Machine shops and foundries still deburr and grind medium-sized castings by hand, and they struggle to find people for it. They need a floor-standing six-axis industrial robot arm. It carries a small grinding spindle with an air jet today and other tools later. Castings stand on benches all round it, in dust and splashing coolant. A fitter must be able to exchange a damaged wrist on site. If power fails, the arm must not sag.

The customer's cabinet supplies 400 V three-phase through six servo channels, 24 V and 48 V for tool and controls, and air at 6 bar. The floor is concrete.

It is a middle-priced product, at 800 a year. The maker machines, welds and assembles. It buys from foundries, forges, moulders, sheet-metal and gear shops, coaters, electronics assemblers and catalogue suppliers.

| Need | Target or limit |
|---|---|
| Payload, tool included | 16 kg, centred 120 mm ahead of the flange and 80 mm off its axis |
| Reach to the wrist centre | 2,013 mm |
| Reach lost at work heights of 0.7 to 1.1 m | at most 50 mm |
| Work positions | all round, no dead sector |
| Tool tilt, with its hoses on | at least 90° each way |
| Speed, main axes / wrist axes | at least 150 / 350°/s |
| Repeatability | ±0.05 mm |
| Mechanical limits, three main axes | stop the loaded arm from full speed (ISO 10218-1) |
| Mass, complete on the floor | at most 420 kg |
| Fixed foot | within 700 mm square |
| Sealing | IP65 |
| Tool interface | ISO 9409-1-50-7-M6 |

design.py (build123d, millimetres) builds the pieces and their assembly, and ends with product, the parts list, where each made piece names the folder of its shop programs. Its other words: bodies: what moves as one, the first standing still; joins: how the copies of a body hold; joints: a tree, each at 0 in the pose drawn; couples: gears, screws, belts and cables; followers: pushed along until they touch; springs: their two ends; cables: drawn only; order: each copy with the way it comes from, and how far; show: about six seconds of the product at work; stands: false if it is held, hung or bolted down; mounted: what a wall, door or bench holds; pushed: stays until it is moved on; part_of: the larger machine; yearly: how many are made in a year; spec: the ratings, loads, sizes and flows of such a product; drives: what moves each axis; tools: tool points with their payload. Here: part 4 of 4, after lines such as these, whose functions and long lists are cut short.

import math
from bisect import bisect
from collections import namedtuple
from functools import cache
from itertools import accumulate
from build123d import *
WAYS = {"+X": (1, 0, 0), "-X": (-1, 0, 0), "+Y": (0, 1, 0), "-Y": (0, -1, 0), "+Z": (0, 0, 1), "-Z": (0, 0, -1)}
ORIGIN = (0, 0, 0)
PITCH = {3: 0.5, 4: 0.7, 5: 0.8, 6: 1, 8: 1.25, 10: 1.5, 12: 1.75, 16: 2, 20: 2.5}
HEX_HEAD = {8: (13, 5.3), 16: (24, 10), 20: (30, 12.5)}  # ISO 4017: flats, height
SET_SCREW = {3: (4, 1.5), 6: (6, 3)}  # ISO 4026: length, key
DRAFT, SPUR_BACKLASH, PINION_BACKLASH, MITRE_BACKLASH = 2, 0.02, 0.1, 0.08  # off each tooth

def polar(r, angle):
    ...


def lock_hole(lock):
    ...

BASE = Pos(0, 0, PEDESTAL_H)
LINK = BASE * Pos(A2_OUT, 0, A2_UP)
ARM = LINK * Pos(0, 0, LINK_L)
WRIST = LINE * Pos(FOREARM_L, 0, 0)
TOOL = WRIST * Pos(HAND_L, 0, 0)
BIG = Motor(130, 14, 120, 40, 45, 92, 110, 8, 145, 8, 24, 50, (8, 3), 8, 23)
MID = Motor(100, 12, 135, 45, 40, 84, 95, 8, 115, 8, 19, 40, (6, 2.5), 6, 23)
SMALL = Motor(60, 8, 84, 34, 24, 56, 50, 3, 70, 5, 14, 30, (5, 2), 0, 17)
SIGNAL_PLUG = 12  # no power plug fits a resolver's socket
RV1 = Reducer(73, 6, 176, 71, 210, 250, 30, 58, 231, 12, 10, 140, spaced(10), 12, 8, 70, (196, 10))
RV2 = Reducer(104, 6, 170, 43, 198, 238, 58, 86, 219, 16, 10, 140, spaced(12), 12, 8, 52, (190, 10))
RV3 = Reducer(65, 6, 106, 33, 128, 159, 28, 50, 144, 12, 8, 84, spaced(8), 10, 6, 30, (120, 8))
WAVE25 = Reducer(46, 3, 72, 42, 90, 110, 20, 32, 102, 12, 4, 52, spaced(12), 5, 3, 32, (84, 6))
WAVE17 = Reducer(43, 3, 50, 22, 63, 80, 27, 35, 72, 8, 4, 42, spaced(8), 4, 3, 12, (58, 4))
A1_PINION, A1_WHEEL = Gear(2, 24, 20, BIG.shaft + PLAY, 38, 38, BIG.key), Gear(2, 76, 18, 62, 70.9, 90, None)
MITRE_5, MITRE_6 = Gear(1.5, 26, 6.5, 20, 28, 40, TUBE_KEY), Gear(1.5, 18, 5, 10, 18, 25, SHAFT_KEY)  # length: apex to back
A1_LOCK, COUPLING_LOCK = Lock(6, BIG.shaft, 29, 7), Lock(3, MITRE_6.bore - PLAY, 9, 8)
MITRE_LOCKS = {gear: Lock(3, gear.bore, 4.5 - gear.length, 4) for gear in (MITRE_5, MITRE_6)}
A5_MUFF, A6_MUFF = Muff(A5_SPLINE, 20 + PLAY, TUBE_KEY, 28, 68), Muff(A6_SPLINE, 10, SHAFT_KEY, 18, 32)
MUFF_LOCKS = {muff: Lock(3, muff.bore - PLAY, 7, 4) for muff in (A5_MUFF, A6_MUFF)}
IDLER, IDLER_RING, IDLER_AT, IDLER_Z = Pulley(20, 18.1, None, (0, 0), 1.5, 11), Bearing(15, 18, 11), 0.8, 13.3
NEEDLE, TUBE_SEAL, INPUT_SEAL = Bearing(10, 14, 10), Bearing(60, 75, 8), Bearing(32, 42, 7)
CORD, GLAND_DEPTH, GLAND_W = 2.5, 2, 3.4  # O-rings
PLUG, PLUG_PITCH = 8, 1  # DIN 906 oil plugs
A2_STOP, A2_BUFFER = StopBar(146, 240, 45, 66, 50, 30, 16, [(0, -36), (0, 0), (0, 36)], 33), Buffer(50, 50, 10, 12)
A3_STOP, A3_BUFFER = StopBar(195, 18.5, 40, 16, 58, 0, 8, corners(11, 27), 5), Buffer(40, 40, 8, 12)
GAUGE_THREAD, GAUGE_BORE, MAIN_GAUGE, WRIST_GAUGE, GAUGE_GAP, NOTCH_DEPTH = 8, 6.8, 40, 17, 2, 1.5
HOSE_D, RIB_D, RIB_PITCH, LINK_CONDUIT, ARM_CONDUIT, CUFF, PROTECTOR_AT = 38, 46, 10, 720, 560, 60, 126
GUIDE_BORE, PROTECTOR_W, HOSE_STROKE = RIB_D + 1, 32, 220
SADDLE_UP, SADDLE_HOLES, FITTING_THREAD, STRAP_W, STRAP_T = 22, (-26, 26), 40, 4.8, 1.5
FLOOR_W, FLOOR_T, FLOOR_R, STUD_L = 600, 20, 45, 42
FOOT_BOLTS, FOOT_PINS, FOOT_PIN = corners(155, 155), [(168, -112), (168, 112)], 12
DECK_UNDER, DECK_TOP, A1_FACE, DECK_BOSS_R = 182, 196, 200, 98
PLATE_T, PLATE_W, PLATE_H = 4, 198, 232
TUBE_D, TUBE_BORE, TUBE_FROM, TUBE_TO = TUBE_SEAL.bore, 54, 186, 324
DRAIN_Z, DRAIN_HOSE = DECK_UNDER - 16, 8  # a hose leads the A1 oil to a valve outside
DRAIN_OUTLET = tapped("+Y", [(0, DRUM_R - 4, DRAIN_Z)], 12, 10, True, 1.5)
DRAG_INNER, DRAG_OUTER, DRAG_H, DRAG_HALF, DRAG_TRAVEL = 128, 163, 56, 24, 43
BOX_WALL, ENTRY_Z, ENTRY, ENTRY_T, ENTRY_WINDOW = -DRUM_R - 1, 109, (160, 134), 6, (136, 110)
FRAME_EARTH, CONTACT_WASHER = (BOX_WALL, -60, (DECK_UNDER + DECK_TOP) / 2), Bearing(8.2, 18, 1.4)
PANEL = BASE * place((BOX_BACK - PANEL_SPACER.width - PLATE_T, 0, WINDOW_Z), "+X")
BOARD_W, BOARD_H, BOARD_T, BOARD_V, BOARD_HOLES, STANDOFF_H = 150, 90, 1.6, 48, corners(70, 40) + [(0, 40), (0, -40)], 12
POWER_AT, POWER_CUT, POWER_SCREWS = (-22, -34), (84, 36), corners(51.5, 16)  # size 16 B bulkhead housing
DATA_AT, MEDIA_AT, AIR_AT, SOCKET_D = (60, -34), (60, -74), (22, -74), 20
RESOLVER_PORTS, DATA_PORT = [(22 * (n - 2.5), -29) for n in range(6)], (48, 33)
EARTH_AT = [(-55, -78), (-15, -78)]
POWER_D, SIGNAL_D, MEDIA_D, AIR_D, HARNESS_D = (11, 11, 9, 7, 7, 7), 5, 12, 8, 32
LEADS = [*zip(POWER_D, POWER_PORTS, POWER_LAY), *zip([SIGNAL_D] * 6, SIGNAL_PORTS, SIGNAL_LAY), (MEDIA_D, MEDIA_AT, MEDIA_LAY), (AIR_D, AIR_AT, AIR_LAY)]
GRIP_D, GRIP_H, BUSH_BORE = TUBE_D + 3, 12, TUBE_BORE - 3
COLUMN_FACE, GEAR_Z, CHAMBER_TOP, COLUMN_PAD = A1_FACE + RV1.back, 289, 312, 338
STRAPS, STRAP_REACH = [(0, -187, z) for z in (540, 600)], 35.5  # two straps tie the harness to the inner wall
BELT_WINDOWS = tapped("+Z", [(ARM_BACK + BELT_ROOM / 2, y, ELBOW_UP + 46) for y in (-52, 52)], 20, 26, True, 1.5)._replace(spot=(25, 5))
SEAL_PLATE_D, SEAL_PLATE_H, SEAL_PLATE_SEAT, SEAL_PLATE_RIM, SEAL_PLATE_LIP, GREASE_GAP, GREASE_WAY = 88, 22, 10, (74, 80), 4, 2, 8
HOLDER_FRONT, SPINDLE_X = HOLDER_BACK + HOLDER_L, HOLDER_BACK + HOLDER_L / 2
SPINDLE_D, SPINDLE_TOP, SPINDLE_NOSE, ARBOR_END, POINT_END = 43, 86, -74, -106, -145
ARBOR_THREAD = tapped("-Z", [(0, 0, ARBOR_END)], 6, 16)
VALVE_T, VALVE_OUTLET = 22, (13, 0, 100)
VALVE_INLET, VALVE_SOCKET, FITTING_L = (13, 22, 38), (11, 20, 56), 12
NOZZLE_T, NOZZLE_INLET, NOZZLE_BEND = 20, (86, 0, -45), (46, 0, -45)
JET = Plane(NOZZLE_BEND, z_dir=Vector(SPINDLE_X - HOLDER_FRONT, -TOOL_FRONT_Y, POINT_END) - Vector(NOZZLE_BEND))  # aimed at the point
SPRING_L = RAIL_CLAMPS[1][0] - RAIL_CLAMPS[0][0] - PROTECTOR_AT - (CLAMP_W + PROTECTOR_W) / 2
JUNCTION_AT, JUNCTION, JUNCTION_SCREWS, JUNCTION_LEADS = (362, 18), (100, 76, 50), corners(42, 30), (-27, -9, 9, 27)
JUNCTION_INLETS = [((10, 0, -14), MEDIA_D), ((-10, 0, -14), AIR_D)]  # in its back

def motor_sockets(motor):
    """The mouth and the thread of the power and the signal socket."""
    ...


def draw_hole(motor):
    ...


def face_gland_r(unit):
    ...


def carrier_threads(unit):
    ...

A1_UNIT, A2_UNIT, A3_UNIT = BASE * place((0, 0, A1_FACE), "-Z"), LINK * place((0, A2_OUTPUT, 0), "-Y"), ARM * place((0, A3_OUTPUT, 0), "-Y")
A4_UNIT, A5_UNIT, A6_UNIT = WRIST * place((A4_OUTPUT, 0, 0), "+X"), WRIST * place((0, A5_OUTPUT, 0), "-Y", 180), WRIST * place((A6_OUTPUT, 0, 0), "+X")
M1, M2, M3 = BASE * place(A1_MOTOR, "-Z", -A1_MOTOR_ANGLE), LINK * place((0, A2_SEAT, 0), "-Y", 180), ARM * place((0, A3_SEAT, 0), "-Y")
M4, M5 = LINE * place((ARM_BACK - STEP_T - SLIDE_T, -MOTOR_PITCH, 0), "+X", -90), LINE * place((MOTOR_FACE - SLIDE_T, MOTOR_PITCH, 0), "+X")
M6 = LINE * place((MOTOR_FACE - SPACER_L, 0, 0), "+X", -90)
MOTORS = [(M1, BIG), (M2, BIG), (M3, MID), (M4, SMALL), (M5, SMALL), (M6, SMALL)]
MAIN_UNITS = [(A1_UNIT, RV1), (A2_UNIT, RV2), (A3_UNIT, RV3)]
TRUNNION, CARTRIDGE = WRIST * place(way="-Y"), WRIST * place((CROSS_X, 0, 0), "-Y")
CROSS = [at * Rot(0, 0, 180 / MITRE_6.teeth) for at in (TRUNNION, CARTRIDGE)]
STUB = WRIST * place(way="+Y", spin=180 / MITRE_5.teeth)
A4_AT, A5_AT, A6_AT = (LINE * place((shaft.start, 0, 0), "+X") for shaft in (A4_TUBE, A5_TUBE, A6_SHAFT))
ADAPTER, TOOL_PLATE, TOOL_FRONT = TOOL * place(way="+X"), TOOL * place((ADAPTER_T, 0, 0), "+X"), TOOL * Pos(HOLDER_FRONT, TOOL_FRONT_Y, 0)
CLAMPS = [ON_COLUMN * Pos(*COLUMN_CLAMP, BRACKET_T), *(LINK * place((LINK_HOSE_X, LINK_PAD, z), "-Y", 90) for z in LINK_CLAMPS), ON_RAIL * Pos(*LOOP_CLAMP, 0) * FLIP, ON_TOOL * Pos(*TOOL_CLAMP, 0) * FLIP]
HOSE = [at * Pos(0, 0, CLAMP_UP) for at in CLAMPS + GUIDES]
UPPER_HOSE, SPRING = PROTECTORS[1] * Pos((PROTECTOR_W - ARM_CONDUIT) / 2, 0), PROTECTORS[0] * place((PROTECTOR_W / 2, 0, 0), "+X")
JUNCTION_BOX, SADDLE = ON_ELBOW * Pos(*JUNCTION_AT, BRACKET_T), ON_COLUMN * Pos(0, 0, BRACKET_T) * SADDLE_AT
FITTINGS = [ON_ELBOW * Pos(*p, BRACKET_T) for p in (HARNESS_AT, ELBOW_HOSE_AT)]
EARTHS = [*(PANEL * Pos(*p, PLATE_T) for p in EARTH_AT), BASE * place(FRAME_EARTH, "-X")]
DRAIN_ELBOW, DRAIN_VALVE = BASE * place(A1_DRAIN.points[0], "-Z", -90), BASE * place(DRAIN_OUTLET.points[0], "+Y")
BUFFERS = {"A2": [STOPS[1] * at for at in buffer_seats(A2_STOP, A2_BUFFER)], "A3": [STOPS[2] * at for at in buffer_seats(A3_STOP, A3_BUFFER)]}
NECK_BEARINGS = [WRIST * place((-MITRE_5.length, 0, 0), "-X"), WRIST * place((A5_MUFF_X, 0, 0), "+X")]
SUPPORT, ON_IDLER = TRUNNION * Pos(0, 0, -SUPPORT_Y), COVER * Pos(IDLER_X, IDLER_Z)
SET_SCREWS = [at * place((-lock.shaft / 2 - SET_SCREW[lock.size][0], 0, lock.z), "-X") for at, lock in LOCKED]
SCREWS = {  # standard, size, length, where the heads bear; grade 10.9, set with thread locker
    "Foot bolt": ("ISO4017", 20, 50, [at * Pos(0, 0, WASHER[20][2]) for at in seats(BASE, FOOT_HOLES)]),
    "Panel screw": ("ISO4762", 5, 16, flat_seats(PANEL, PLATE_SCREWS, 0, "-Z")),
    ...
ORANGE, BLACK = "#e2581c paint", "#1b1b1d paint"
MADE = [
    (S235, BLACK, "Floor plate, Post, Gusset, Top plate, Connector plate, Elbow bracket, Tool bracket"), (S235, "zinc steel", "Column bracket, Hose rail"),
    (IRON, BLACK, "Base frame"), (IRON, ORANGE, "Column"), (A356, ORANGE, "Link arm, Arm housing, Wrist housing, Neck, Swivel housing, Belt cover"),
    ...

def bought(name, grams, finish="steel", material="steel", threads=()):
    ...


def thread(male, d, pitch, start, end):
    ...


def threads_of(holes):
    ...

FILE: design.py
def servomotor(piece, name, motor, grams):
    sockets = [thread(True, d, 1, at.position, (at * Pos(0, 0, 8)).position) for at, d in motor_sockets(motor)]
    on_brake = 2 if motor is SMALL else 1
    return {f"{piece} stator": bought(name, grams[0], BLACK), f"{piece} rotor": bought(name, grams[1], threads=threads_of(draw_hole(motor)) if motor.draw else ()),
            f"{piece} brake": bought(name, grams[2], BLACK, threads=sockets[:on_brake]), f"{piece} resolver": bought(name, grams[3], BLACK, threads=sockets[on_brake:])}


def ball_bearing(piece, name, grams):
    return {f"{piece} inner ring": bought(name, round(0.3 * grams)), f"{piece} outer ring": bought(name, round(0.7 * grams))}


def rubber(name, grams):
    return bought(name, grams, "black rubber", "rubber FKM")


def o_ring(middle):
    return rubber(f"O-ring {round(middle - CORD)} x {CORD} FKM", round(middle / 35))


def lip_seal(bore, outside, width):
    return rubber(f"radial shaft seal {bore} x {outside} x {width} FKM", round(bore * width / 20))


# The A1 reducer's bearing allows a tilting moment of 3,920 N m; A2 at its peak and the weight ahead of A1 give 3,300.
REDUCER_1, REDUCER_2, REDUCER_3 = "hollow cycloidal reducer size 120C, 35.75:1, with centre gear", "two-stage cycloidal reducer size 160N, 145:1", "two-stage cycloidal reducer size 42N, 126:1"
REDUCER_45, REDUCER_6 = "hollow strain wave reducer size 25, 50:1, with crossed-roller output", "strain wave reducer size 17, 50:1, with crossed-roller output"
TOOTHED_IDLER = f"toothed idler pulley HTD 5M, 20 teeth, on a sealed ball bearing of {IDLER_RING.bore} bore"
SPINDLE = "brushless spindle motor 48 V 300 W, 43 mm body, M6 arbor"
PIECES = {
    **{name: {"folder": name.lower().replace(" ", "_"), "material": material, "finish": finish} for material, finish, names in MADE for name in names.split(", ")},
    **{name: {"bought": f"{standard} M{size}x{length}"} for name, (standard, size, length, _) in SCREWS.items()},
    **servomotor("Main motor", "AC servomotor 130 frame, 400 V 3.8 kW, 12 Nm, with shaft seal, 24 V brake and resolver", BIG, (7500, 2900, 2000, 600)),
    **servomotor("Elbow motor", "AC servomotor 100 frame, 400 V 1.5 kW, 4.8 Nm, with shaft seal, 24 V brake and resolver", MID, (4000, 1600, 1100, 400)),
    **servomotor("Wrist motor", "AC servomotor 60 frame, 400 V 0.6 kW, 1.3 Nm, with 24 V brake and resolver", SMALL, (1100, 450, 400, 150)),
    "A1 reducer case": bought(REDUCER_1, 7500), "A1 reducer carrier": bought(REDUCER_1, 10500, threads=threads_of(carrier_threads(RV1))), "A1 centre gear": bought(REDUCER_1, 2600),
    "A2 reducer case": bought(REDUCER_2, 8000, ORANGE), "A2 reducer carrier": bought(REDUCER_2, 13300, threads=threads_of(carrier_threads(RV2))), "A2 input gear": bought(REDUCER_2, 900),
    "A3 reducer case": bought(REDUCER_3, 2600, ORANGE), "A3 reducer carrier": bought(REDUCER_3, 3400, threads=threads_of(carrier_threads(RV3))), "A3 input gear": bought(REDUCER_3, 400),
    "Wrist reducer case": bought(REDUCER_45, 900, ORANGE), "Wrist reducer output": bought(REDUCER_45, 580, threads=threads_of(carrier_threads(WAVE25))), "Wave generator": bought(REDUCER_45, 190),
    "A6 reducer case": bought(REDUCER_6, 380), "A6 reducer output": bought(REDUCER_6, 400, threads=threads_of(carrier_threads(WAVE17))), "A6 wave generator": bought(REDUCER_6, 100),
    "A1 lip seal": lip_seal(RV1.out_d, *RV1.seal), "A2 lip seal": lip_seal(RV2.out_d, *RV2.seal), "A3 lip seal": lip_seal(RV3.out_d, *RV3.seal),
    "Wrist lip seal": lip_seal(WAVE25.out_d, *WAVE25.seal), "A6 lip seal": lip_seal(WAVE17.out_d, *WAVE17.seal), "Tube seal": lip_seal(*TUBE_SEAL),
    **{f"A{k} case O-ring": o_ring(unit.body_d - GLAND_DEPTH) for k, (_, unit) in enumerate(MAIN_UNITS, 1)},
    **{f"A{k} face O-ring": o_ring(2 * face_gland_r(unit)) for k, (_, unit) in enumerate(MAIN_UNITS, 1)},
    "Main motor O-ring": o_ring(BIG.pilot - GLAND_DEPTH), "Elbow motor O-ring": o_ring(MID.pilot - GLAND_DEPTH),
    "A4 input seal": lip_seal(*INPUT_SEAL), "Seal plate O-ring": o_ring(SEAL_PLATE_D - GLAND_DEPTH),
    **ball_bearing("Fixed bearing", "ball bearing 6806-2RS, 30 x 42 x 7", 26), **ball_bearing("Floating bearing", "ball bearing 6806, 30 x 42 x 7", 26),
    **ball_bearing("Tube bearing", "thin-section ball bearing ET2520-2Z, 20 x 25 x 4", 4), **ball_bearing("Shaft bearing", "ball bearing 6700-2RS, 10 x 15 x 4", 2),
    **ball_bearing("Rear bearing", "ball bearing 6804-2RS, 20 x 32 x 7", 18), **ball_bearing("Neck bearing", "BEARING 6204", 106),
    **ball_bearing("Cheek bearing", "ball bearing 6810-2RS, 50 x 65 x 7", 52), **ball_bearing("Cross bearing", "ball bearing 6900-2RS C3, 10 x 22 x 6", 10),
    "Needle bearing": bought("drawn-cup needle bearing HK1010", 4), "Coupling": bought("rigid keyed shaft coupling 14 / 10", 130, threads=threads_of(lock_hole(COUPLING_LOCK))),
    **{name: bought(f"hardened mitre gear, module {gear.module}, {gear.teeth} teeth", grams, threads=threads_of(lock_hole(MITRE_LOCKS[gear])))
       for name, gear, grams in (("A5 mitre gear", MITRE_5, 75), ("A6 mitre gear", MITRE_6, 25))},
    **{name: {"bought": f"ISO4026 M{size}x{SET_SCREW[size][0]}"} for name, size in (("A1 set screw", A1_LOCK.size), ("Set screw", 3))},
    "Thrust washer": bought("thrust washer 10 x 18 x 1, PTFE on bronze", 1.5, "bronze", "phosphor bronze"), "Snap ring": {**bought("snap ring for bores SB 42", 3, "blackened steel", "spring steel"), "flexible": True},
    "Shaft ring": {**bought("snap ring for shafts SW 30", 2, "blackened steel", "spring steel"), "flexible": True}, "Pulley spacer": bought("spacer ring 30 x 33.5 x 5", 7),
    **{name: bought(f"splined muff coupling, module {muff.spline.module}, {muff.spline.teeth} teeth, keyed bore {round(muff.bore)}", grams, threads=threads_of(lock_hole(MUFF_LOCKS[muff])))
       for name, muff, grams in (("A5 muff", A5_MUFF, 165), ("A6 muff", A6_MUFF, 46))},
    "A1 pinion": bought(f"spur gear, module {A1_PINION.module}, {A1_PINION.teeth} teeth thinned by {PINION_BACKLASH}, case-hardened, flanks ground to DIN quality 6", 290, threads=threads_of(lock_hole(A1_LOCK))),
    "Idler pulley": bought(TOOTHED_IDLER, 18, "aluminium", "aluminium"), "Idler ring": bought(TOOTHED_IDLER, 5),
    **{name: bought(f"toothed belt HTD {length}-5M-9", round(length / 30), "black rubber", "rubber NBR") for name, length in (("A4 belt", 270), ("A5 belt", 270), ("A6 belt", 240))},
    "Key": bought("parallel key DIN 6885 A 3 x 3 x 10", 0.65), "Low key": bought("parallel key DIN 6885-3 A 5 x 3 x 10", 1),
    **{name: {"bought": f"ISO2338 {d}x{2 * d}"} for name, d in (("Foot pin", FOOT_PIN), ("Main dowel", 8), ("Dowel", 6), ("Motor plate dowel", 4), ("Wrist dowel", 3))},
    # The studs go on 125 into the concrete; only what stands above it is drawn
    "Anchor stud": {**bought("chemical anchor stud M16", 66, "zinc steel", threads=[thread(True, 16, PITCH[16], ORIGIN, (0, 0, STUD_L))]), "hosted": True},
    "Anchor nut": {"bought": "ISO4032 M16"}, "Anchor washer": {"bought": "ISO7089 M16"}, "Foot washer": {"bought": "ISO7089 M20"}, "Earth nut": {"bought": "ISO4032 M8"}, "Standoff": {"bought": f"STANDOFF M3x{STANDOFF_H}"},
    "Slide washer": {"bought": "ISO7089 M5"}, "A2 washer": bought("hardened washer 13 x 20 x 2", 3), "A3 washer": bought("hardened washer 10.5 x 18 x 1.6", 2), "Panel spacer": bought("spacer ring 5.3 x 8 x 4", 1),
    "Oil plug": bought("magnetic screw plug DIN 906 M8 x 1", 3, "blackened steel", threads=[thread(True, PLUG, PLUG_PITCH, ORIGIN, (0, 0, -PLUG))]),
    **{name: bought(f"zeroing gauge cartridge M8 with sprung pin and cap, reach {reach}", grams, threads=[thread(True, GAUGE_THREAD, PITCH[GAUGE_THREAD], ORIGIN, (0, 0, -7))])
       for name, reach, grams in (("Gauge cartridge", MAIN_GAUGE, 15), ("Wrist gauge cartridge", WRIST_GAUGE, 9))},
    **{name: bought(f"polyurethane stop buffer {size.d} x {size.length} with M{size.stud} stud", grams, "black rubber", "TPU", [thread(True, size.stud, PITCH[size.stud], ORIGIN, (0, 0, -size.stud_l))])
       for name, size, grams in (("A2 buffer", A2_BUFFER, 150), ("A3 buffer", A3_BUFFER, 75))},
    "Sealing plug": bought("expanding sealing plug 9 x 8", 3), "Contact washer": bought("serrated contact washer 8.2 x 18 x 1.4", 2, "zinc steel"),
    "Window plug": bought("blanking plug M20 x 1.5 with seal", 4, "black plastic", "PA6", [thread(True, BELT_WINDOWS.d, BELT_WINDOWS.pitch, ORIGIN, (0, 0, -8))]),
    "Drain elbow": bought("swivel elbow for 8 mm hose, M8 x 1", 25, "nickel", "brass", [thread(True, PLUG, PLUG_PITCH, ORIGIN, (0, 0, -7))]),
    "Drain valve": bought("capped oil drain coupling for 8 mm hose, M12 x 1.5", 30, "nickel", "brass", [thread(True, DRAIN_OUTLET.d, DRAIN_OUTLET.pitch, ORIGIN, (0, 0, -10))]),
    "M23 plug": bought("keyed circular plug M23, 630 V 30 A", 90, "nickel", "brass", [thread(False, BIG.plug, 1, ORIGIN, (0, 0, 8))]),
    "M17 plug": bought("keyed circular plug M17, 630 V 14 A", 45, "nickel", "brass", [thread(False, SMALL.plug, 1, ORIGIN, (0, 0, 8))]),
    "M12 plug": bought("keyed circular signal plug M12, 8 poles", 20, "nickel", "brass", [thread(False, SIGNAL_PLUG, 1, ORIGIN, (0, 0, 8))]),
    "Motor connector": bought("heavy-duty bulkhead connector size 16 B, 500 V, 6 poles 40 A, 26 poles 16 A and earth", 320, "grey paint", "aluminium"),
    **{name: bought(kind, grams, "nickel", "brass", [thread(True, SOCKET_D, 1.5, ORIGIN, (0, 0, 14))])
       for name, kind, grams in (("Data socket", "keyed panel socket M17, 8 poles", 40), ("Panel socket", "keyed panel socket M23, 17 poles", 50))},
    "Air bulkhead": bought("push-in bulkhead union for 8 mm tube, M20 x 1.5", 45, "nickel", "brass", [thread(True, SOCKET_D, 1.5, ORIGIN, (0, 0, 14))]),
    "Air fitting": bought("push-in fitting for 4 mm tube, thread-forming M5", 4, "nickel", "brass", [thread(True, 5, -PITCH[5], ORIGIN, (0, 0, -10))]),
    "Cable grip": bought(f"slit multi-cable grommet {GRIP_D}, for {len(LEADS)} leads", 45, "black rubber", "rubber NBR"), "Cable bush": bought(f"edge protection bush {TUBE_BORE}", 12, "black plastic", "PA6"),
    "Entry plate": bought(f"split cable entry plate with strain relief, IP65, for {len(LEADS)} leads", 160, "black plastic", "PA6-GF30"),
    "Harness saddle": bought(f"conduit saddle clip {HARNESS_D}", 16, "black plastic", "PA6"), "Harness strap": {**bought("cable tie 4.8 x 200", 2, "black plastic", "PA6"), "flexible": True},
    **{name: bought(f"swivelling conduit fitting M40 x 1.5 for {d} mm conduit", 45, "black plastic", "PA6", [thread(True, FITTING_THREAD, 1.5, ORIGIN, (0, 0, -15))])
       for name, d in (("Harness fitting", HARNESS_D), ("Hose fitting", HOSE_D))},
    "Fitting nut": bought("lock nut M40 x 1.5", 24, "nickel", "brass", [thread(False, FITTING_THREAD, 1.5, ORIGIN, (0, 0, 5))]),
    "Socket nut": bought("lock nut M20 x 1.5", 6, "nickel", "brass", [thread(False, SOCKET_D, 1.5, ORIGIN, (0, 0, 4))]),
    "Hose clamp": bought("hinged conduit clip, size 36", 70, "black plastic", "PA6"), "Hose guide": bought("hinged sliding guide for conduit size 36", 70, "black plastic", "PA6"),
    "Hose protector": bought("half shell of a ribbed conduit protector clip, size 36", 15, "black plastic", "PA6"),
    **{name: bought(f"corrugated conduit size 36, {length} long", round(0.24 * length), "black plastic", "PA12") for name, length in (("Link conduit", LINK_CONDUIT), ("Arm conduit", ARM_CONDUIT), ("Hose cuff", CUFF))},
    "Junction box": bought("media junction box with glands, IP65", 450, "black plastic", "PA6-GF30"),
    "Spindle body": bought(SPINDLE, 750, "#3a2c2a paint", "aluminium"), "Spindle rotor": bought(SPINDLE, 300, threads=threads_of(ARBOR_THREAD)), "Mounted point": bought("grinding cone with M6 stud", 20, "#e0a090 plastic", "ceramic", [thread(True, 6, 1, (0, 0, ARBOR_END), (0, 0, ARBOR_END + 12))]),
    "Air valve": bought("solenoid air valve 24 V 2 W with push-in fitting", 90, "black plastic", "aluminium"),
}


def some(piece, *numbers):
    return [f"{piece}-{n}" for n in numbers]


def each(*pieces):
    """All copies of these screws."""
    return [f"{piece}-{n + 1}" for piece in pieces for n in range(len(SCREWS[piece][3]))]


def one(pieces):
    return [f"{piece}-1" for piece in pieces.split(", ")]


def motor_case(piece, n):
    return [f"{piece} {part}-{n}" for part in ("stator", "brake", "resolver")]


def clamp_name(n):
    return f"Hose clamp-{n}" if n <= len(CLAMPS) else f"Hose guide-{n - len(CLAMPS)}"


def clamp_set(*numbers):
    return [name for n in numbers for name in (clamp_name(n), *some("Clamp screw", 2 * n - 1, 2 * n))]


# ---------------------------------------------------------------- bodies, joints and drives
A2_WASHERS, A3_WASHERS = (some(name, *range(1, len(unit.out_angles) + 1)) for name, unit in (("A2 washer", RV2), ("A3 washer", RV3)))
BODIES = {
    "base": one("Floor plate, Base frame"),
    "trailing stop": one("Trailing stop"),
    "column": one("Column, A1 reducer case, A1 lip seal, A1 case O-ring, Tube seal, Cable grip, A1 stop, A2 stop, A2 reducer case, A2 lip seal, A2 case O-ring, Column bracket, Harness saddle, Hose cuff")
    + each("A1 case screw", "A2 case screw", "A1 stop screw", "A2 stop screw", "Saddle screw") + motor_case("Main motor", 1) + motor_case("Main motor", 2) + some("Main motor O-ring", 1, 2)
    + some("Main motor screw", *range(1, 9)) + some("M23 plug", 1, 2) + some("M12 plug", 1, 2) + some("Sealing plug", 7, 8, 9, 10)
    + some("A2 buffer", 1, 2) + some("Oil plug", 1, 2, 3) + some("Gauge cartridge", 1, 2) + some("Bracket screw", 1, 2) + clamp_set(1),
    "link": one("Link arm, A2 reducer carrier, A2 face O-ring, A3 reducer carrier, A3 face O-ring, Dowel, Link conduit") + each("A2 output screw", "A3 output screw") + ["Main dowel-2"] + some("Oil plug", 9, 10) + clamp_set(2, 3)
    + A2_WASHERS + A3_WASHERS + some("Harness strap", 1, 2),
    "arm": one("Arm housing, A3 reducer case, A3 lip seal, A3 case O-ring, Elbow motor O-ring, Motor plate, Motor spacer, A4 belt, A5 belt, Fixed bearing outer ring, Floating bearing outer ring, "
               "Rear bearing outer ring, Wrist housing, Seal plate, Seal plate O-ring, A4 input seal, Wrist reducer case, Wrist lip seal, Elbow bracket, Hose rail, Junction box, Snap ring, "
               "Harness fitting, Hose fitting, Return spring, A3 stop")
    + some("Motor slide", 1, 2) + some("Slide washer", 1, 2, 3, 4) + some("A3 buffer", 1, 2) + some("Fitting nut", 1, 2) + some("Window plug", 1, 2)
    + each("A4 slide screw", "Slide screw", "A3 case screw", "A3 stop screw", "Wrist motor screw", "A6 motor screw", "Motor plate screw", "Seam screw", "A4 case screw", "Rail screw", "Junction screw")
    + motor_case("Elbow motor", 1) + [name for n in (1, 2, 3) for name in motor_case("Wrist motor", n)] + some("Main motor screw", 9, 10, 11, 12) + some("M17 plug", 1, 2, 3) + some("M12 plug", 3, 4, 5, 6)
    + ["M23 plug-3", "Dowel-2", "Gauge cartridge-3", "Hose cuff-2"] + some("Motor plate dowel", 1, 2) + some("Oil plug", 4, 5, 6, 7) + some("Bracket screw", 3, 4) + clamp_set(4, 6, 7),
    "hose": one("Arm conduit") + some("Hose protector", 1, 2, 3, 4),
    "neck": one("Neck, Neck plate, Spacer sleeve, Trunnion, Cheek bearing inner ring, Wrist gauge cartridge") + some("Wrist reducer output", 1, 2) + some("Wrist dowel", 1, 2, 4) + some("Neck bearing outer ring", 1, 2)
    + some("Cross bearing outer ring", 1, 2) + ["Fixed bearing outer ring-2", "Oil plug-11"] + each("A4 output screw", "Neck screw", "A5 output screw", "Trunnion screw"),
    "swivel": one("Swivel housing, A5 cap, Cheek bearing outer ring, Bearing cartridge, A6 belt, Belt cover, A6 reducer case, A6 lip seal, Idler eccentric, Idler ring, Idler screw")
    + ["Wrist reducer case-2", "Wrist lip seal-2", "Floating bearing outer ring-2", "Wrist gauge cartridge-2"] + some("Oil plug", 8, 12)
    + some("Cross bearing outer ring", 3, 4) + each("A5 case screw", "Cartridge screw", "Cover screw", "A6 case screw"),
    "flange": one("Tool flange, A6 reducer output, Tool adapter, Tool plate, Spindle holder, Holder cap, Spindle body, Air valve, Nozzle holder, Air fitting, Tool bracket") + ["Wrist dowel-3", "Dowel-3", "Hose cuff-3"]
    + each("A6 output screw", "Adapter screw", "Tool plate screw", "Holder screw", "Holder cap screw", "Valve screw", "Nozzle screw") + some("Bracket screw", 5, 6) + clamp_set(5),
    "spindle": one("Spindle rotor, Mounted point"),
    "A1 input": one("A1 centre gear"),
    "A1 rotor": one("Main motor rotor, A1 pinion, A1 set screw"),
    "A2 rotor": ["Main motor rotor-2"] + one("A2 input gear, A2 draw screw"),
    "A3 rotor": one("Elbow motor rotor, A3 input gear, A3 draw screw"),
    "A4 shaft": one("A4 tube, A4 pulley, Pulley spacer, Fixed bearing inner ring, Floating bearing inner ring, Tube bearing outer ring, Wave generator, Shaft ring") + some("Low key", 1, 2),
    "A4 rotor": one("Wrist motor rotor, Motor pulley, Set screw"),
    "A5 input": ["Stub shaft-1", "Wave generator-2", "A5 mitre gear-2", "Set screw-5", "Fixed bearing inner ring-2", "Floating bearing inner ring-2"] + some("Low key", 6, 7),
    "A5 shaft": one("A5 tube, A5 pulley, A5 muff, A5 quill, A5 mitre gear, Rear bearing inner ring, Tube bearing inner ring") + some("Set screw", 4, 12) + some("Low key", 3, 4, 5)
    + some("Neck bearing inner ring", 1, 2) + some("Needle bearing", 1, 2) + some("Shaft bearing outer ring", 1, 2),
    "A5 rotor": ["Wrist motor rotor-2", "Motor pulley-2", "Set screw-2"],
    "A6 input": ["A6 wave generator-1", "A6 mitre gear-4", "Set screw-9"],
    "front cross shaft": ["Cross shaft-2", "A6 pulley-2", "A6 mitre gear-3"] + some("Set screw", 8, 11) + some("Key", 6, 7) + some("Cross bearing inner ring", 3, 4),
    "rear cross shaft": ["Cross shaft-1", "A6 pulley-1", "A6 mitre gear-2"] + some("Set screw", 7, 10) + some("Key", 4, 5) + some("Cross bearing inner ring", 1, 2),
    "idler": one("Idler pulley"),
    "A6 rotor": ["Wrist motor rotor-3"] + one("Coupling, A6 shaft, A6 muff, A6 quill, A6 mitre gear") + some("Key", 1, 2, 3) + some("Set screw", 3, 6, 13) + some("Thrust washer", 1, 2, 3)
    + some("Shaft bearing inner ring", 1, 2),
}


def spot_of(at):
    return [round(v, 3) for v in at.position]


def hinge(name, on, at, way, travel=None, moves=None):
    return {"name": name, "type": "hinge", "on": on, "moves": moves or name, "at": spot_of(at), "axis": list(WAYS[way]), **({"range": list(travel)} if travel else {})}


# As drawn the controller reads A2 = -90 and A3 = +90: their travels are -185 to +65 and -138 to +175. A1 to A3 have stops just beyond; the wrist's axes end by software.
# The ranges are the bare robot's: with this tool and dress pack the controller keeps A5 above -110, and the sum of A4 and A6 within 350 each way
JOINTS = [
    hinge("A1", "base", A1_UNIT, "+Z", (-185, 185), "column"), hinge("A2", "column", LINK, "+Y", (-95, 155), "link"), hinge("A3", "link", ARM, "+Y", (-228, 85), "arm"),
    hinge("A4", "arm", A4_UNIT, "+X", (-350, 350), "neck"), hinge("A5", "neck", WRIST, "+Y", (-130, 130), "swivel"), hinge("A6", "swivel", TOOL, "+X", (-350, 350), "flange"),
    hinge("spindle", "flange", TOOL * Pos(SPINDLE_X, 0), "-Z"),
    {**hinge("trailing stop", "base", BASE * Pos(0, 0, DECK_TOP), "+Z", (-DRAG_TRAVEL, DRAG_TRAVEL)), "lifts_off": True},
    {"name": "hose", "type": "slide", "on": "arm", "moves": "hose", "at": spot_of(HOSE[6]), "axis": list(WAYS["+X"]), "range": [0, HOSE_STROKE], "holds_by": "load"},
    hinge("A1 input", "column", A1_UNIT, "+Z"), hinge("A1 rotor", "column", M1, "+Z"), hinge("A2 rotor", "column", M2, "+Y"), hinge("A3 rotor", "arm", M3, "+Y"),
    hinge("A4 shaft", "arm", A4_AT, "+X"), hinge("A4 rotor", "arm", M4, "+X"),
    # The A5 and A6 shafts run in the arm at the rear and in the neck at the front; their turns count from the neck
    hinge("A5 input", "neck", A5_UNIT, "+Y"), hinge("A5 shaft", "neck", NECK_BEARINGS[0], "+X"), hinge("A5 rotor", "arm", M5, "+X"),
    hinge("A6 input", "swivel", A6_UNIT, "+X"), hinge("front cross shaft", "swivel", CARTRIDGE, "+Y"), hinge("rear cross shaft", "neck", TRUNNION, "+Y"), hinge("A6 rotor", "neck", M6, "+X"),
    hinge("idler", "swivel", ON_IDLER, "+Y"),
]


def couple(follows, drive, ratio, follower, driver, **more):
    return {"follows": follows, "drive": drive, "ratio": ratio, "between": [follower, driver], **more}


def belted(follows, drive, follower, driver, belt):
    return {"follows": follows, "drive": drive, "between": [follower, driver], "belt": belt}


A1_STAGE = -A1_WHEEL.teeth / A1_PINION.teeth
# Each couple holds with the other axes still: turning A4 also turns the A5 and A6 motors, and turning A5 the A6 motor
COUPLES = [
    couple("A1 input", "A1", 35.75, "A1 centre gear-1", "A1 reducer carrier-1", unit=True), couple("A1 rotor", "A1 input", A1_STAGE, "A1 pinion-1", "A1 centre gear-1"),
    couple("A2 rotor", "A2", 145, "A2 input gear-1", "A2 reducer carrier-1", unit=True), couple("A3 rotor", "A3", -126, "A3 input gear-1", "A3 reducer carrier-1", unit=True),
    couple("A4 shaft", "A4", -50, "Wave generator-1", "Wrist reducer output-1", unit=True), belted("A4 rotor", "A4 shaft", "Motor pulley-1", "A4 pulley-1", "A4 belt-1"),
    couple("A5 input", "A5", 51, "Wave generator-2", "Wrist reducer case-2", unit=True), couple("A5 shaft", "A5 input", 1, "A5 mitre gear-1", "A5 mitre gear-2"),
    belted("A5 rotor", "A5 shaft", "Motor pulley-2", "A5 pulley-1", "A5 belt-1"),
    couple("A6 input", "A6", -50, "A6 wave generator-1", "A6 reducer output-1", unit=True), couple("front cross shaft", "A6 input", 1, "A6 mitre gear-3", "A6 mitre gear-4"),
    belted("rear cross shaft", "front cross shaft", "A6 pulley-1", "A6 pulley-2", "A6 belt-1"), belted("idler", "front cross shaft", "Idler pulley-1", "A6 pulley-2", "A6 belt-1"),
    couple("A6 rotor", "rear cross shaft", -1, "A6 mitre gear-1", "A6 mitre gear-2"),
]


def drive(joint, motor, n, rated, peak, speed, turns_with=None):
    return {"joint": joint, "by": [f"{motor} stator-{n}", f"{motor} rotor-{n}"], "rated": rated, "peak": peak, "speed": speed, "brake": True, **({"with": turns_with} if turns_with else {})}


# Each rating is the lower of the reducer's own and the motor's torque x ratio x 0.8.
# The A6 motor turns with A5 as well as with A4
DRIVES = [drive("A1", "Main motor", 1, 980, 2300, 200), drive("A2", "Main motor", 2, 1390, 3000, 175), drive("A3", "Elbow motor", 1, 410, 1000, 190),
          drive("A4", "Wrist motor", 1, 51, 120, 430), drive("A5", "Wrist motor", 2, 51, 120, 430, "A4"), drive("A6", "Wrist motor", 3, 21, 44, 630, "A4"),
          {"joint": "spindle", "by": ["Spindle body-1", "Spindle rotor-1"], "rated": 0.24, "peak": 0.5, "speed": 72000}]


def joined(kind, holder, *held):
    return [[name, holder, kind] for name in held]


GUSSETS = some("Gusset", *range(1, 9))

# The pedestal has MAG fillet welds. The pinion, pulleys, muffs and mitre gears sit on keys, and are held by set screws or shrunk on.
JOINS = (
    joined("weld", "Floor plate-1", "Post-1", *GUSSETS) + joined("weld", "Post-1", "Top plate-1", *GUSSETS) + joined("weld", "Top plate-1", *GUSSETS)
    + joined("press", "Connector plate-1", *some("Standoff", *range(1, 7)))
    + joined("press", "Base frame-1", "Cable tube-1", *some("Sealing plug", *range(1, 7))) + joined("press", "Cable tube-1", "Cable bush-1")
    + joined("press", "Column-1", "Tube seal-1", "Cable grip-1", *some("Sealing plug", 7, 8, 9, 10)) + joined("press", "Idler eccentric-1", "Idler ring-1")
    + [[f"{axis} lip seal-{n}", f"{axis} reducer case-{n}", "press"] for axis, n in (("A1", 1), ("A2", 1), ("A3", 1), ("Wrist", 1), ("Wrist", 2), ("A6", 1))]
    + joined("press", "Seal plate-1", "A4 input seal-1") + joined("press", "Arm housing-1", "Fixed bearing outer ring-1")
    + joined("press", "A4 tube-1", *one("A4 pulley, Fixed bearing inner ring, Floating bearing inner ring, Wave generator"))
    + joined("press", "A5 tube-1", *one("A5 pulley, Rear bearing inner ring, Tube bearing inner ring")) + joined("press", "A6 shaft-1", *some("Shaft bearing inner ring", 1, 2))
    + joined("press", "A5 quill-1", *some("Neck bearing inner ring", 1, 2), *some("Needle bearing", 1, 2)) + joined("press", "Neck-1", *some("Neck bearing outer ring", 1, 2))
    + joined("press", "Stub shaft-1", "Fixed bearing inner ring-2", "Wave generator-2", "Floating bearing inner ring-2") + joined("press", "Wrist reducer output-2", "Fixed bearing outer ring-2")
    + joined("press", "Trunnion-1", "Cheek bearing inner ring-1", *some("Cross bearing outer ring", 1, 2)) + joined("press", "Swivel housing-1", "Cheek bearing outer ring-1")
    + joined("press", "Bearing cartridge-1", *some("Cross bearing outer ring", 3, 4))
    + [join for n in (1, 2) for join in joined("press", f"Cross shaft-{n}", *some("Cross bearing inner ring", 2 * n - 1, 2 * n))]
    + joined("press", "Top plate-1", *some("Foot pin", 1, 2)) + joined("press", "Arm housing-1", *some("Motor plate dowel", 1, 2))
    + joined("press", "A1 reducer carrier-1", "Main dowel-1") + joined("press", "Neck plate-1", "Wrist dowel-4") + [[f"Wrist dowel-{n}", f"Wrist reducer output-{n}", "press"] for n in (1, 2)]
    + [["Arm conduit-1", protector, "clamp"] for protector in some("Hose protector", 1, 2, 3, 4)] + joined("linked", "Link arm-1", *some("Harness strap", 1, 2))
    + [[hose, f"Hose clamp-{n}", "clamp"] for n, hose in enumerate(["Hose cuff-1", "Link conduit-1", "Link conduit-1", "Hose cuff-2", "Hose cuff-3"], 1)]
)


# ---------------------------------------------------------------- order of assembly
def put(names, way=None, travel=80):
    step = {"put": [names] if isinstance(names, str) else names}
    return {**step, "from": list(WAYS.get(way, way)), "travel": travel} if way else step


def group(name, *steps):
    return {"group": name, "steps": list(steps)}


def whole_motor(piece, n):
    return motor_case(piece, n) + [f"{piece} rotor-{n}"]


def rings(piece, n=1):
    return [f"{piece} inner ring-{n}", f"{piece} outer ring-{n}"]


def key_side(at):
    return tuple(round(v, 5) for v in at.x_axis.direction)


def axis_of(at):
    return tuple(round(v, 5) for v in at.z_axis.direction)


def set_screw(n):
    return put(f"Set screw-{n}" if n else "A1 set screw-1", axis_of(SET_SCREWS[n]), 14)


def main_reducer(axis, input_part, out, back, *more):
    return group(f"{axis} reducer", put(one(f"{axis} reducer case, {axis} reducer carrier, {axis} {input_part}")), put(f"{axis} lip seal-1", out, 30),
                 {"put": [f"{axis} case O-ring-1"], "from": list(WAYS[back]), "travel": 30}, put(f"{axis} face O-ring-1", out, 10), *more)


def cross_unit(n, carrier):
    """The shaft goes into its first bearing while a sleeve backs the inner ring; a flat ram then presses both rings of the second, with the shaft's end on the anvil."""
    return (group(f"cross shaft {n}", put(f"Cross shaft-{n}"), put(f"Key-{2 * n + 2}", key_side(CROSS[0]), 10), put(f"A6 mitre gear-{n + 1}", "+Y", 30), set_screw(n + 6)),
            group(f"cross unit {n}", put(carrier), put(rings("Cross bearing", 2 * n - 1), "+Y", 20), put(f"@cross shaft {n}", "+Y"), put(rings("Cross bearing", 2 * n), "-Y", 30),
                  put(f"Key-{2 * n + 3}", key_side(CROSS[0]), 10)))


def belt_motor(n):
    return group(f"A{n + 3} motor", put(whole_motor("Wrist motor", n)), put(f"Motor pulley-{n}", "+X", 30), set_screw(n), put(f"Motor slide-{n}", "+X", 50),
                 put(some("Wrist motor screw", *range(4 * n - 3, 4 * n + 1)), "-X", 170))


def end_stop(axis):
    return (group(f"{axis} stop", put(f"{axis} stop-1"), *(put(f"{axis} buffer-{n}", axis_of(at), 20) for n, at in enumerate(BUFFERS[axis], 1))),
            put(f"@{axis} stop", "-Y", 100), put(each(f"{axis} stop screw"), "-Y", 100))


def fit_clamps(way, *numbers):
    return put([clamp_name(n) for n in numbers], way, 20), put([name for name in clamp_set(*numbers) if "screw" in name], way, 100)


PLUG_WAYS = [axis_of(at * motor_sockets(motor)[0][0]) for at, motor in MOTORS]
ORDER = [
    put("Floor plate-1"), put("Post-1", "+Z"), put(GUSSETS, "+Z", 300), put("Top plate-1", "+Z"),
    *(put(some(f"Anchor {part}", *range(1, 9)), "+Z", 300) for part in ("stud", "washer", "nut")), put(some("Foot pin", 1, 2), "+Z", 30),
    # A1: the column takes its reducer from below, then the base
    main_reducer("A1", "centre gear", "-Z", "+Z", put("Main dowel-1", "-Z", 20)),
    group("base", put("Base frame-1"), put(some("Sealing plug", *range(1, 7)), "+Z", 100), put("Cable tube-1", "+Z", 120), put("Drain elbow-1", "-Z", 210),
          put("Drain valve-1", "+Y", 40), put("Cable bush-1", "-Z", 210), put("Trailing stop-1", "+Z", 100)),
    group("column", put("Column-1"), put(some("Sealing plug", 7, 8, 9, 10), "+Z", 30), put("Tube seal-1", "-Z"), put("A1 stop-1", "-Z"), put(each("A1 stop screw"), "-Z"),
          put("@A1 reducer", "-Z"), put(each("A1 case screw"), "-Z"), put("@base", "-Z", 200), put(each("A1 output screw"), "-Z", 240), put("Cable grip-1", "+Z", 30)),
    put("@column", "+Z"), *({"put": some(f"Foot {part}", *pair), "path": [[0, 0, 60], [0, side, 0]]} for part in ("washer", "bolt") for pair, side in (((1, 2), 250), ((3, 4), -250))),
    group("panel", put("Connector plate-1"), put(some("Standoff", *range(1, 7)), "-X", 20), put("Motor connector-1", "-X", 30), put(each("Connector screw"), "-X", 40),
          put(one("Data socket, Panel socket, Air bulkhead"), "-X", 30), put(some("Socket nut", 1, 2, 3), "+X", 20), put(some("Contact washer", 1, 2), "+X", 30), put(some("Earth bolt", 1, 2), "+X", 30),
          put(some("Earth nut", 1, 2), "-X", 30), put("Resolver board-1", "+X", 20), put(each("Board screw"), "+X", 20)),
    put("Entry plate-1", "-X"), put(each("Entry screw"), "-X"), put("Contact washer-3", "-X"), put("Earth bolt-3", "-X", 100),
    put("Gasket-1", "-X", 10), put(some("Panel spacer", *range(1, 9)), "-X", 10), put("@panel", "-X", 40), put(each("Panel screw"), "-X", 30),
    group("A1 motor", put(whole_motor("Main motor", 1)), put("Main motor O-ring-1", "-Z"), put("A1 pinion-1", "-Z"), set_screw(0)),
    put("@A1 motor", "+Z"), put(some("Main motor screw", 1, 2, 3, 4), "+Z", 240),
    # A2 and the link arm
    main_reducer("A2", "input gear", "-Y", "+Y"), put("@A2 reducer", "-Y"), put(each("A2 case screw"), "-Y", 120),
    group("A2 motor", put(whole_motor("Main motor", 2)), put("Main motor O-ring-2", "-Y")),
    put("@A2 motor", "+Y", 160), put(some("Main motor screw", 5, 6, 7, 8), "+Y", 240), put("A2 draw screw-1", "-Y", 100), put("Main dowel-2", "-Y", 20),
    *end_stop("A2"), put("Gauge cartridge-1", "+Z", 45), put("Gauge cartridge-2", "+Y", 45),
    put("Link arm-1", "-Y", 100), put(A2_WASHERS, "-Y", 120), put(each("A2 output screw"), "-Y", 120), {"put": some("Harness strap", 1, 2), "in_place": "tied"},
    # A3 and the arm housing
    main_reducer("A3", "input gear", "-Y", "+Y"), group("A3 motor", put(whole_motor("Elbow motor", 1)), put("Elbow motor O-ring-1", "-Y")),
    group("arm", put("Arm housing-1"), put("@A3 reducer", "-Y"), put(each("A3 case screw"), "-Y"), put("@A3 motor", "+Y", 150), put(some("Main motor screw", 9, 10, 11, 12), "+Y", 250),
          put("A3 draw screw-1", "-Y", 100), put("Dowel-1", "-Y", 20), *end_stop("A3"), put("Gauge cartridge-3", "+Y", 45)),
    put("@arm", "+Y"), put(A3_WASHERS, "-Y", 120), put(each("A3 output screw"), "-Y", 120),
    put("Dowel-2", "+X", 20), put("Wrist housing-1", "+X", 30), put(each("Seam screw"), "+X", 300),
    group("seal plate", put("Seal plate-1"), put("Seal plate O-ring-1", "-X", 20), put("A4 input seal-1", "+X", 30)), put("@seal plate", "+X"),
    # the long shafts, from behind
    group("A4 shaft", put("A4 tube-1"), put(rings("Fixed bearing"), "-X", 40), put("Pulley spacer-1", "-X", 30), put("Low key-1", "+Y", 10)),
    put("@A4 shaft", "-X", 760), put("Snap ring-1", "-X", 50), put("A4 pulley-1", "-X", 50), put("A4 belt-1", "-X"),
    put(rings("Floating bearing"), "+X"), put("Low key-2", "+Y", 10), put("Wave generator-1", "+X"), put("Shaft ring-1", "+X"),
    group("A6 shaft", put("A6 shaft-1"), put(rings("Shaft bearing", 1), "-X", 210)),
    group("long shafts", put("A5 tube-1"), put(rings("Tube bearing"), "+X", 460), put("Low key-3", "+Y", 10), put("A5 pulley-1", "-X", 30), put("@A6 shaft", "-X", 800), put(rings("Shaft bearing", 2), "+X", 210)),
    put("@long shafts", "-X", 800),
    # belts and wrist motors
    put("A5 belt-1", "-X"), put(some("Motor plate dowel", 1, 2), "-X", 20), put("Motor plate-1", "-X"), put(each("Motor plate screw"), "-X"),
    put(rings("Rear bearing"), "-X", 40), put("Thrust washer-1", "-X", 30), put("Key-1", "+Y", 10), put("Coupling-1", "-X", 30), set_screw(3),
    belt_motor(1), belt_motor(2), put("@A4 motor", "-X", 180), put("@A5 motor", "-X", 180), put(some("Slide washer", 1, 2, 3, 4), "-X", 170), put(each("A4 slide screw", "Slide screw"), "-X", 170),
    put(some("Window plug", 1, 2), "+Z", 20),
    put("Motor spacer-1", "-X", 160), put(whole_motor("Wrist motor", 3), "-X", 140), put(each("A6 motor screw"), "-X", 220),
    # the neck with its quills and the A4 reducer, which plugs onto the long shafts
    group("A6 quill", put("A6 quill-1"), put("Key-3", "+Y", 10), put("A6 mitre gear-1", "+X", 30), set_screw(6), put("Thrust washer-3", "-X", 120)),
    group("quills", put("A5 quill-1"), put("Needle bearing-1", "-X", 20), put("Needle bearing-2", "+X", 20), put(rings("Neck bearing", 1), "+X", 40), put(rings("Neck bearing", 2), "-X", 40),
          put(some("Low key", 4, 5), "+Y", 10), put("A5 mitre gear-1", "+X", 30), set_screw(4), put("@A6 quill", "+X", 130), put("Thrust washer-2", "-X", 30), put("Key-2", "+Y", 10),
          put("A6 muff-1", "-X", 30), set_screw(13), put("A5 muff-1", "-X"), set_screw(12)),
    group("A4 reducer", put(one("Wrist reducer case, Wrist reducer output")), put("Wrist dowel-1", "+X", 10), put("Wrist lip seal-1", "+X", 20),
          group("neck plate", put("Neck plate-1"), put("Wrist dowel-4", "+X", 10)), put("@neck plate", "+X", 20), put(each("A4 output screw"), "+X", 30)),
    group("neck", put("Neck-1"), put("@quills", "-X", 160), put("Spacer sleeve-1", "-X"), put("@A4 reducer", "-X"),
          *({"put": some("Neck screw", *half), "path": [[20, 0, 0], [0, 0, side]]} for half, side in (((1, 2, 3, 4), 80), ((5, 6, 7, 8), -80)))),
    put("@neck", "+X"), put(each("A4 case screw"), "+X", 50),
    # swivel housing, A5 and A6
    put("Swivel housing-1", "+X", 130),
    group("A5 input", put("Stub shaft-1"), put(rings("Fixed bearing", 2), "+Y", 50), put(some("Low key", 6, 7), key_side(STUB), 10), put("A5 mitre gear-2", "-Y", 30), set_screw(5)),
    group("A5 reducer", put(["Wrist reducer case-2", "Wrist reducer output-2", "Wave generator-2"]), put("Wrist dowel-2", "-Y", 10), put("Wrist lip seal-2", "-Y", 20),
          put("@A5 input", "-Y"), put(rings("Floating bearing", 2), "+Y", 20)),
    put("@A5 reducer", "+Y"), put(each("A5 output screw"), "-Y", 100),
    put("A5 cap-1", "+Y", 30), put(each("A5 case screw"), "+Y", 50),
    *cross_unit(1, "Trunnion-1"), put("@cross unit 1", "-Y"), put(each("Trunnion screw"), "-Y", 50), put(rings("Cheek bearing"), "-Y", 40),
    *cross_unit(2, "Bearing cartridge-1"), put("@cross unit 2", "-Y"), put(each("Cartridge screw"), "-Y", 50),
    put("A6 pulley-2", "-Y", 30), set_screw(11), put("A6 pulley-1", "-Y", 30), set_screw(10), put("A6 belt-1", "-Y", 20),
    group("idler", put("Idler eccentric-1"), put(one("Idler ring, Idler pulley"), "+Y", 20)), put("@idler", "-Y", 20), put("Idler screw-1", "-Y", 30),
    put("Belt cover-1", "-Y", 30), put(each("Cover screw"), "-Y", 40),
    group("A6 reducer", put(one("A6 reducer case, A6 reducer output, A6 wave generator")), put("A6 lip seal-1", "+X", 20), put("A6 mitre gear-4", "-X", 30), set_screw(9)),
    put("@A6 reducer", "+X"), put(each("A6 case screw"), "+X", 50), put("Wrist dowel-3", "+X", 10), put("Tool flange-1", "+X", 20), put(each("A6 output screw"), "+X", 30),
    # oil, zeroing and plugs
    put(some("Oil plug", 1, 11), "+Z", 30), put(some("Oil plug", 2, 3, 4, 5, 8, 12), "+Y", 20), put(some("Oil plug", 6, 9, 10), "-Y", 100), put("Oil plug-7", "-Z", 20),
    put("Wrist gauge cartridge-1", "+X", 25), put("Wrist gauge cartridge-2", "+Y", 25),
    *(put([f"M23 plug-{n}", f"M12 plug-{n}"], PLUG_WAYS[n - 1], 20) for n in (1, 2, 3)),
    {"put": some("M17 plug", 1, 3) + some("M12 plug", 4, 6), "path": [[10, 0, 0], [0, 0, -300]]}, {"put": ["M17 plug-2", "M12 plug-5"], "path": [[10, 0, 0], [0, 300, 0]]},
    # tool
    put("Dowel-3", "+X", 20), put("Tool adapter-1", "+X", 20), put(each("Adapter screw"), "+X", 50),
    group("tool", put("Spindle holder-1"), put("Tool plate-1", "-X", 20), put(each("Holder screw"), "-X", 40), put(one("Spindle body, Spindle rotor"), "-Y"), put("Holder cap-1", "-Y", 40),
          put(each("Holder cap screw"), "-Y", 50), put("Mounted point-1", "-Z", 30), put(one("Air valve, Nozzle holder"), "+X", 20), put(each("Valve screw", "Nozzle screw"), "+X", 110),
          put("Air fitting-1", "+X", 20)),
    put("@tool", "+X", 20), put(each("Tool plate screw"), "+X", 100),
    # dress pack
    put("Column bracket-1", "+Z", 10), put(some("Bracket screw", 1, 2), "+Z", 30), *fit_clamps("+Z", 1), put("Hose cuff-1", "-X"), put("Harness saddle-1", "+Z", 10), put(each("Saddle screw"), "+Z", 30),
    *fit_clamps("-Y", 2, 3), put("Link conduit-1", "+Z", 760),
    put("Elbow bracket-1", "-Y", 10), put(some("Bracket screw", 3, 4), "-Y", 30), put(one("Harness fitting, Hose fitting"), "-Y", 20), put(some("Fitting nut", 1, 2), "+Y", 8),
    put("Junction box-1", "-Y", 20), put(each("Junction screw"), "-Y"),
    group("rail", put("Hose rail-1"), *fit_clamps("-Z", 4), put("Hose cuff-2", "+X")), put("@rail", "+Z", 100), put(each("Rail screw"), "+Z", 30), *fit_clamps("+Z", 6, 7),
    put("Return spring-1", "+Z"), put("Arm conduit-1", "-X", 900), put(some("Hose protector", 1, 3), "-Y", 40), put(some("Hose protector", 2, 4), "+Y", 40),
    put("Tool bracket-1", "+Y", 10), put(some("Bracket screw", 5, 6), "+Y", 30), *fit_clamps("+Y", 5), put("Hose cuff-3", "+X"),
]


# ---------------------------------------------------------------- cables
# Supplies, all from the cabinet, whose two-channel stop circuit cuts the drives and drops the brakes:
#   six servo channels, 400 V three-phase, peak 25 A (A1, A2), 12 A (A3), 5 A (A4 to A6), by the motor connector and one power lead to each motor's plug;
#   six brake outputs, 24 V 1 A, on a pair in the same leads;
#   24 V 0.3 A by the data socket to the resolver board, which serves each resolver and winding sensor by one signal lead;
#   48 V 6 A for the spindle and 24 V 0.1 A for the air valve by the media socket, and air at 6 bar by the bulkhead union, all through the dress pack;
#   protective earth by two M8 bolts on serrated washers, bonded to the motor connector and to a third bolt in the base frame.
def via(body, frame, point, way):
    turned = Location(ORIGIN, frame.orientation) * Pos(Vector(WAYS.get(way, way)).normalized())
    return [body, spot_of(frame * Pos(point)), spot_of(turned)]


def beside(route, across):
    """The same route for a lead that lies off the middle of its bundle."""
    side, out = Vector(0, 1, 0), []
    for name, point, way in route:
        side = (side - Vector(way) * side.dot(Vector(way))).normalized()
        out.append([name, spot_of(Pos(Vector(point) + side * across[0] + Vector(way).cross(side) * across[1])), way])
    return out


def cable(d, *through, finish="black rubber"):
    return {"d": d, "finish": finish, "through": list(through)}


def into_plug(n, socket):
    frame, motor = MOTORS[n]
    mouth, thread = motor_sockets(motor)[socket]
    return via("column" if n < 2 else "arm", frame * mouth, (0, 0, thread + 18), "-Z")


def through_cuff(body, k, way=1):
    return [via(body, HOSE[k], (way * end * CUFF / 2, 0, 0), (way, 0, 0)) for end in (-1, 1)]


# Between the entry plate and the column's grip the leads lie loose, in a spiral under the deck: A1 twists 1 m of them, by 185 degrees a metre.
SPIRAL = [*(via("base", BASE, (*polar(r, a), z), (*polar(1, a + turn), rise)) for r, a, z, turn, rise in ((105, 250, 75, 70, -0.35), (122, 320, 42, 90, -0.1), (122, 30, 38, 90, 0), (112, 95, 38, 105, 0))),
          via("base", BASE, (-58, 35, 62), (0.4, -0.8, 0.5)), via("base", BASE, (0, 0, DECK_UNDER - 12), "+Z")]
GRIP = [via("column", BASE, (0, 0, z), "+Z") for z in (COLUMN_PAD - GRIP_H, COLUMN_PAD + 3)]
# The harness passes under the link's rearmost place and enters its hub from outside.
HARNESS = [via("column", SADDLE, (-12, 0, SADDLE_UP), "+X"), via("column", SADDLE, (12, 0, SADDLE_UP), "+X"), via("column", BASE, (120, -241, 440), (0.55, 0, 0.85)),
           via("link", LINK, (0, -205, 30), (0, 0.3, 1)), via("link", LINK, (0, -192, 130), "+Z"), *(via("link", LINK, p, "+Z") for p in STRAPS), via("link", LINK, (0, -184, 890), "+Z"),
           via("arm", ARM, (10, -262, 3), (0.4, -1, 0.12)), via("arm", ARM, (130, -334, 20), (1, 0, 0.3)), via("arm", FITTINGS[0], (0, 0, 135), "-Z"), via("arm", FITTINGS[0], (0, 0, 6), "-Z")]
FROM_FITTING = [via("arm", FITTINGS[0], (0, 0, -15), "-Z"), via("arm", ARM, (236, 8, 50), (-0.4, 1, -0.3))]
UNDER_ARM = [via("arm", ARM, (140, 66, 42), (-1, 0.6, 0.4)), via("arm", ARM, (20, 82, 72), "-X")]
BRANCHES = [[via("column", BASE, (8, 50, 430), (0.1, 1, 0.6)), via("column", BASE, (-50, 180, 490), (-1, 0.3, 0))],
            [via("column", BASE, (4, 60, 410), (0.1, 1, 0.2))],
            [via("arm", ARM, (175, 60, 35), (-0.2, 1, 0.5)), via("arm", ARM, (118, 135, 105), (-1, 0.2, 0.1))],
            [*UNDER_ARM, via("arm", ARM, (-95, 24, 72), "-Y")], [*UNDER_ARM, via("arm", ARM, (-55, 125, 118), (-1, 0.2, 0.8))], [*UNDER_ARM, via("arm", ARM, (-90, 50, 85), (-1, -0.8, 0.3))]]
TO_HOSE = [via("column", BASE, (-70, -90, 425), (-1, -0.7, 0.2)), via("column", BASE, (-160, -165, 400), (-0.1, -1, -0.5)), through_cuff("column", 0)[0]]
BOARD_TOP, EARTH_TOP = STANDOFF_H + BOARD_T, CONTACT_WASHER.width + HEX_HEAD[8][1]


def riser(n, start, onward=()):
    """Lead n from its terminal on the connector plate, through the base and the column's grip."""
    _, port, lay = LEADS[n]
    return [*(via("base", PANEL, (*port, z), "+Z") for z in (start, BOX_WALL - PANEL.position.X + 14)), *beside((SPIRAL + GRIP[:1])[::-1], lay)[:0:-1], *beside([*GRIP, *onward], lay)]


def motor_lead(n, socket):
    return cable(LEADS[n + 6 * socket][0], *riser(n + 6 * socket, BOARD_TOP if socket else 18, (HARNESS + FROM_FITTING) * (n > 1) + BRANCHES[n]), into_plug(n, socket))


def hanging_lead(k):
    """From a gland of the junction box, under the forearm, into the upper hose."""
    return cable(7, via("arm", JUNCTION_BOX, (JUNCTION[0] / 2 + 14, JUNCTION_LEADS[k], JUNCTION[2] / 2), "+X"), via("arm", ARM, (500 + 8 * k, -70, JUNCTION_LEADS[k] + 6), (1, 1, 0.1)),
                 via("arm", ARM, (520 + 12 * k, 60, 70), (-0.1, 0.7, 1)), via("arm", HOSE[3], (CUFF / 2, *polar(10, 90 * k)), "-X"))


CABLES = [
    *(motor_lead(n, socket) for n in range(6) for socket in (0, 1)),
    cable(HARNESS_D, *HARNESS, finish="black plastic"),  # conduit round the forearm's eight leads
    cable(5, via("base", PANEL, (*DATA_AT, 14), "+Z"), via("base", PANEL, (DATA_AT[0], 20, 48), "+Y"), via("base", PANEL, (DATA_PORT[0], BOARD_V + DATA_PORT[1], BOARD_TOP), "-Z")),
    *(cable(4, via("base", PANEL, (*p, PLATE_T + EARTH_TOP), "+Z"), via("base", PANEL, (p[0], -61, 38), "+Y"), via("base", PANEL, (p[0], POWER_AT[1] - 11, 18), "-Z"), finish="green plastic") for p in EARTH_AT),
    cable(5, via("base", EARTHS[0], (-3, 0, EARTH_TOP), "+Z"), via("base", PANEL, (-72, -40, 42), "+Y"), via("base", PANEL, (-70, 22, 36), "+Y"), via("base", EARTHS[2], (0, 0, EARTH_TOP), "-Z"), finish="green plastic"),
    cable(DRAIN_HOSE, via("base", DRAIN_ELBOW, (18, 0, DECK_UNDER - DRAIN_Z), "+X"), via("base", DRAIN_VALVE, (0, 0, -22), "+Z"), finish="black plastic"),
    # Dress pack. Conduits and cuffs are the straight lengths of these two hoses
    *(cable(LEADS[n][0], *riser(n, 14), *beside(TO_HOSE, (across, 0)), finish=finish) for n, across, finish in ((12, -6, "black rubber"), (13, 6, "black plastic"))),
    cable(HOSE_D, *through_cuff("column", 0), via("column", BASE, (110, -280, 430), (0.6, -0.15, 0.8)), via("link", HOSE[1], (-35, 0, 0), "+X"), via("link", HOSE[2], (35, 0, 0), "+X"),
          via("arm", ARM, (165, -374, 30), (1, 0, 0.2)), via("arm", FITTINGS[1], (0, 0, 135), "-Z"), via("arm", FITTINGS[1], (0, 0, 6), "-Z"), finish="black plastic"),
    *(cable(d, via("arm", FITTINGS[1], (mouth[0] * 0.6, 0, -15), "-Z"), via("arm", JUNCTION_BOX, (mouth[0] - 32, 28, -58), (1, -0.9, 0)), via("arm", JUNCTION_BOX, mouth, "+Z")) for mouth, d in JUNCTION_INLETS),
    *(hanging_lead(k) for k in range(len(JUNCTION_LEADS))),
    cable(HOSE_D, *through_cuff("arm", 3, -1), via("arm", ARM, (60, 330, 205), (-1, 0.1, 0.1)), via("arm", ARM, (-110, 175, 245), (0, -1, 0.2)),
          via("arm", UPPER_HOSE, (-ARM_CONDUIT / 2, 0, 0), "+X"), via("hose", UPPER_HOSE, (ARM_CONDUIT / 2, 0, 0), "+X"), via("swivel", WRIST, (-7, 110, 37), (0.4, 0.2, -0.9)), *through_cuff("flange", 4), finish="black plastic"),
    cable(6, via("flange", HOSE[4], (CUFF / 2, 0, 8), "+X"), via("flange", TOOL, (SPINDLE_X, 62, 80), "+Z"), via("flange", TOOL, (SPINDLE_X, 34, 110), "-Y"), via("flange", TOOL, (SPINDLE_X, 10, SPINDLE_TOP), "-Z")),
    cable(AIR_D, via("flange", HOSE[4], (CUFF / 2, 0, -8), "+X"), via("flange", TOOL_FRONT, (13, 58, 0), "+Z"), via("flange", TOOL_FRONT, VALVE_INLET, "-Y"), finish="black plastic"),
    cable(4, via("flange", HOSE[4], (CUFF / 2, 9, 0), "+X"), via("flange", TOOL_FRONT, (22, 60, 14), "+Z"), via("flange", TOOL_FRONT, VALVE_SOCKET, "-Y")),
    cable(4, via("flange", TOOL_FRONT, VALVE_OUTLET, "+Z"), via("flange", TOOL_FRONT, (58, 0, 136), "+X"), via("flange", TOOL_FRONT, (150, 0, 10), "-Z"), via("flange", TOOL_FRONT * Pos(FITTING_L, 0), NOZZLE_INLET, "-X"), finish="grey plastic"),
]

product = {
    "name": "Six-axis industrial robot arm, 16 kg, 2,013 mm reach",
    "yearly": 800,
    "pieces": PIECES,
    "bodies": BODIES,
    "joins": JOINS,
    "joints": JOINTS,
    "couples": COUPLES,
    "followers": [{"joint": "trailing stop", "between": ["Trailing stop-1", "A1 stop-1"], "pushed": True}],
    "springs": [{"copy": "Return spring-1", "from": ["hose", spot_of(SPRING)], "to": ["arm", spot_of(SPRING * Pos(0, 0, SPRING_L))]}],
    "drives": DRIVES,
    "tools": [{"on": "Tool flange-1", "at": spot_of(TOOL), "payload_kg": 16}],
    "cables": CABLES,
    "order": ORDER,
    "show": [{"move": {"A1": -35, "A2": 25, "A3": 20, "A5": -45}, "seconds": 1.3},
             {"move": {"A1": 25, "A2": 38, "A3": 2, "A5": -40, "spindle": 2880}, "seconds": 1.6},
             {"move": {"A1": 40, "A2": 15, "A3": 25, "A4": 70, "A5": 90, "A6": -120, "spindle": 5760}, "seconds": 1.6},
             {"move": {"A1": 0, "A2": 0, "A3": 0, "A4": 0, "A5": 0, "A6": 0}, "seconds": 1.5}],
    "stands": False,
    "mounted": ["Floor plate-1", *some("Anchor stud", *range(1, 9))],
    "part_of": "robot cell with a concrete floor",
    # IP65 holds for motors, gears and plugs: flat joints take flange sealant, the wrist is greased, and the base drains, its board lacquered
    # 255 kg for the robot; pedestal 112 kg, dress pack and tool 10 kg, estimated
    "spec": {"grams": 377000, "volts": 400, "ip": 65, "mates": [["Tool flange-1", "PCD 50"]], "loads": [{"on": "Tool flange-1", "newtons": 160, "way": [0, 0, -1], "at": spot_of(TOOL)}],
             "flows": [{"of": "air", "bar": 6, "in": spot_of(TOOL_FRONT * Pos(NOZZLE_INLET)), "out": spot_of(TOOL_FRONT * JET.location * Pos(0, 0, 15)), "bore": 2}]},
}
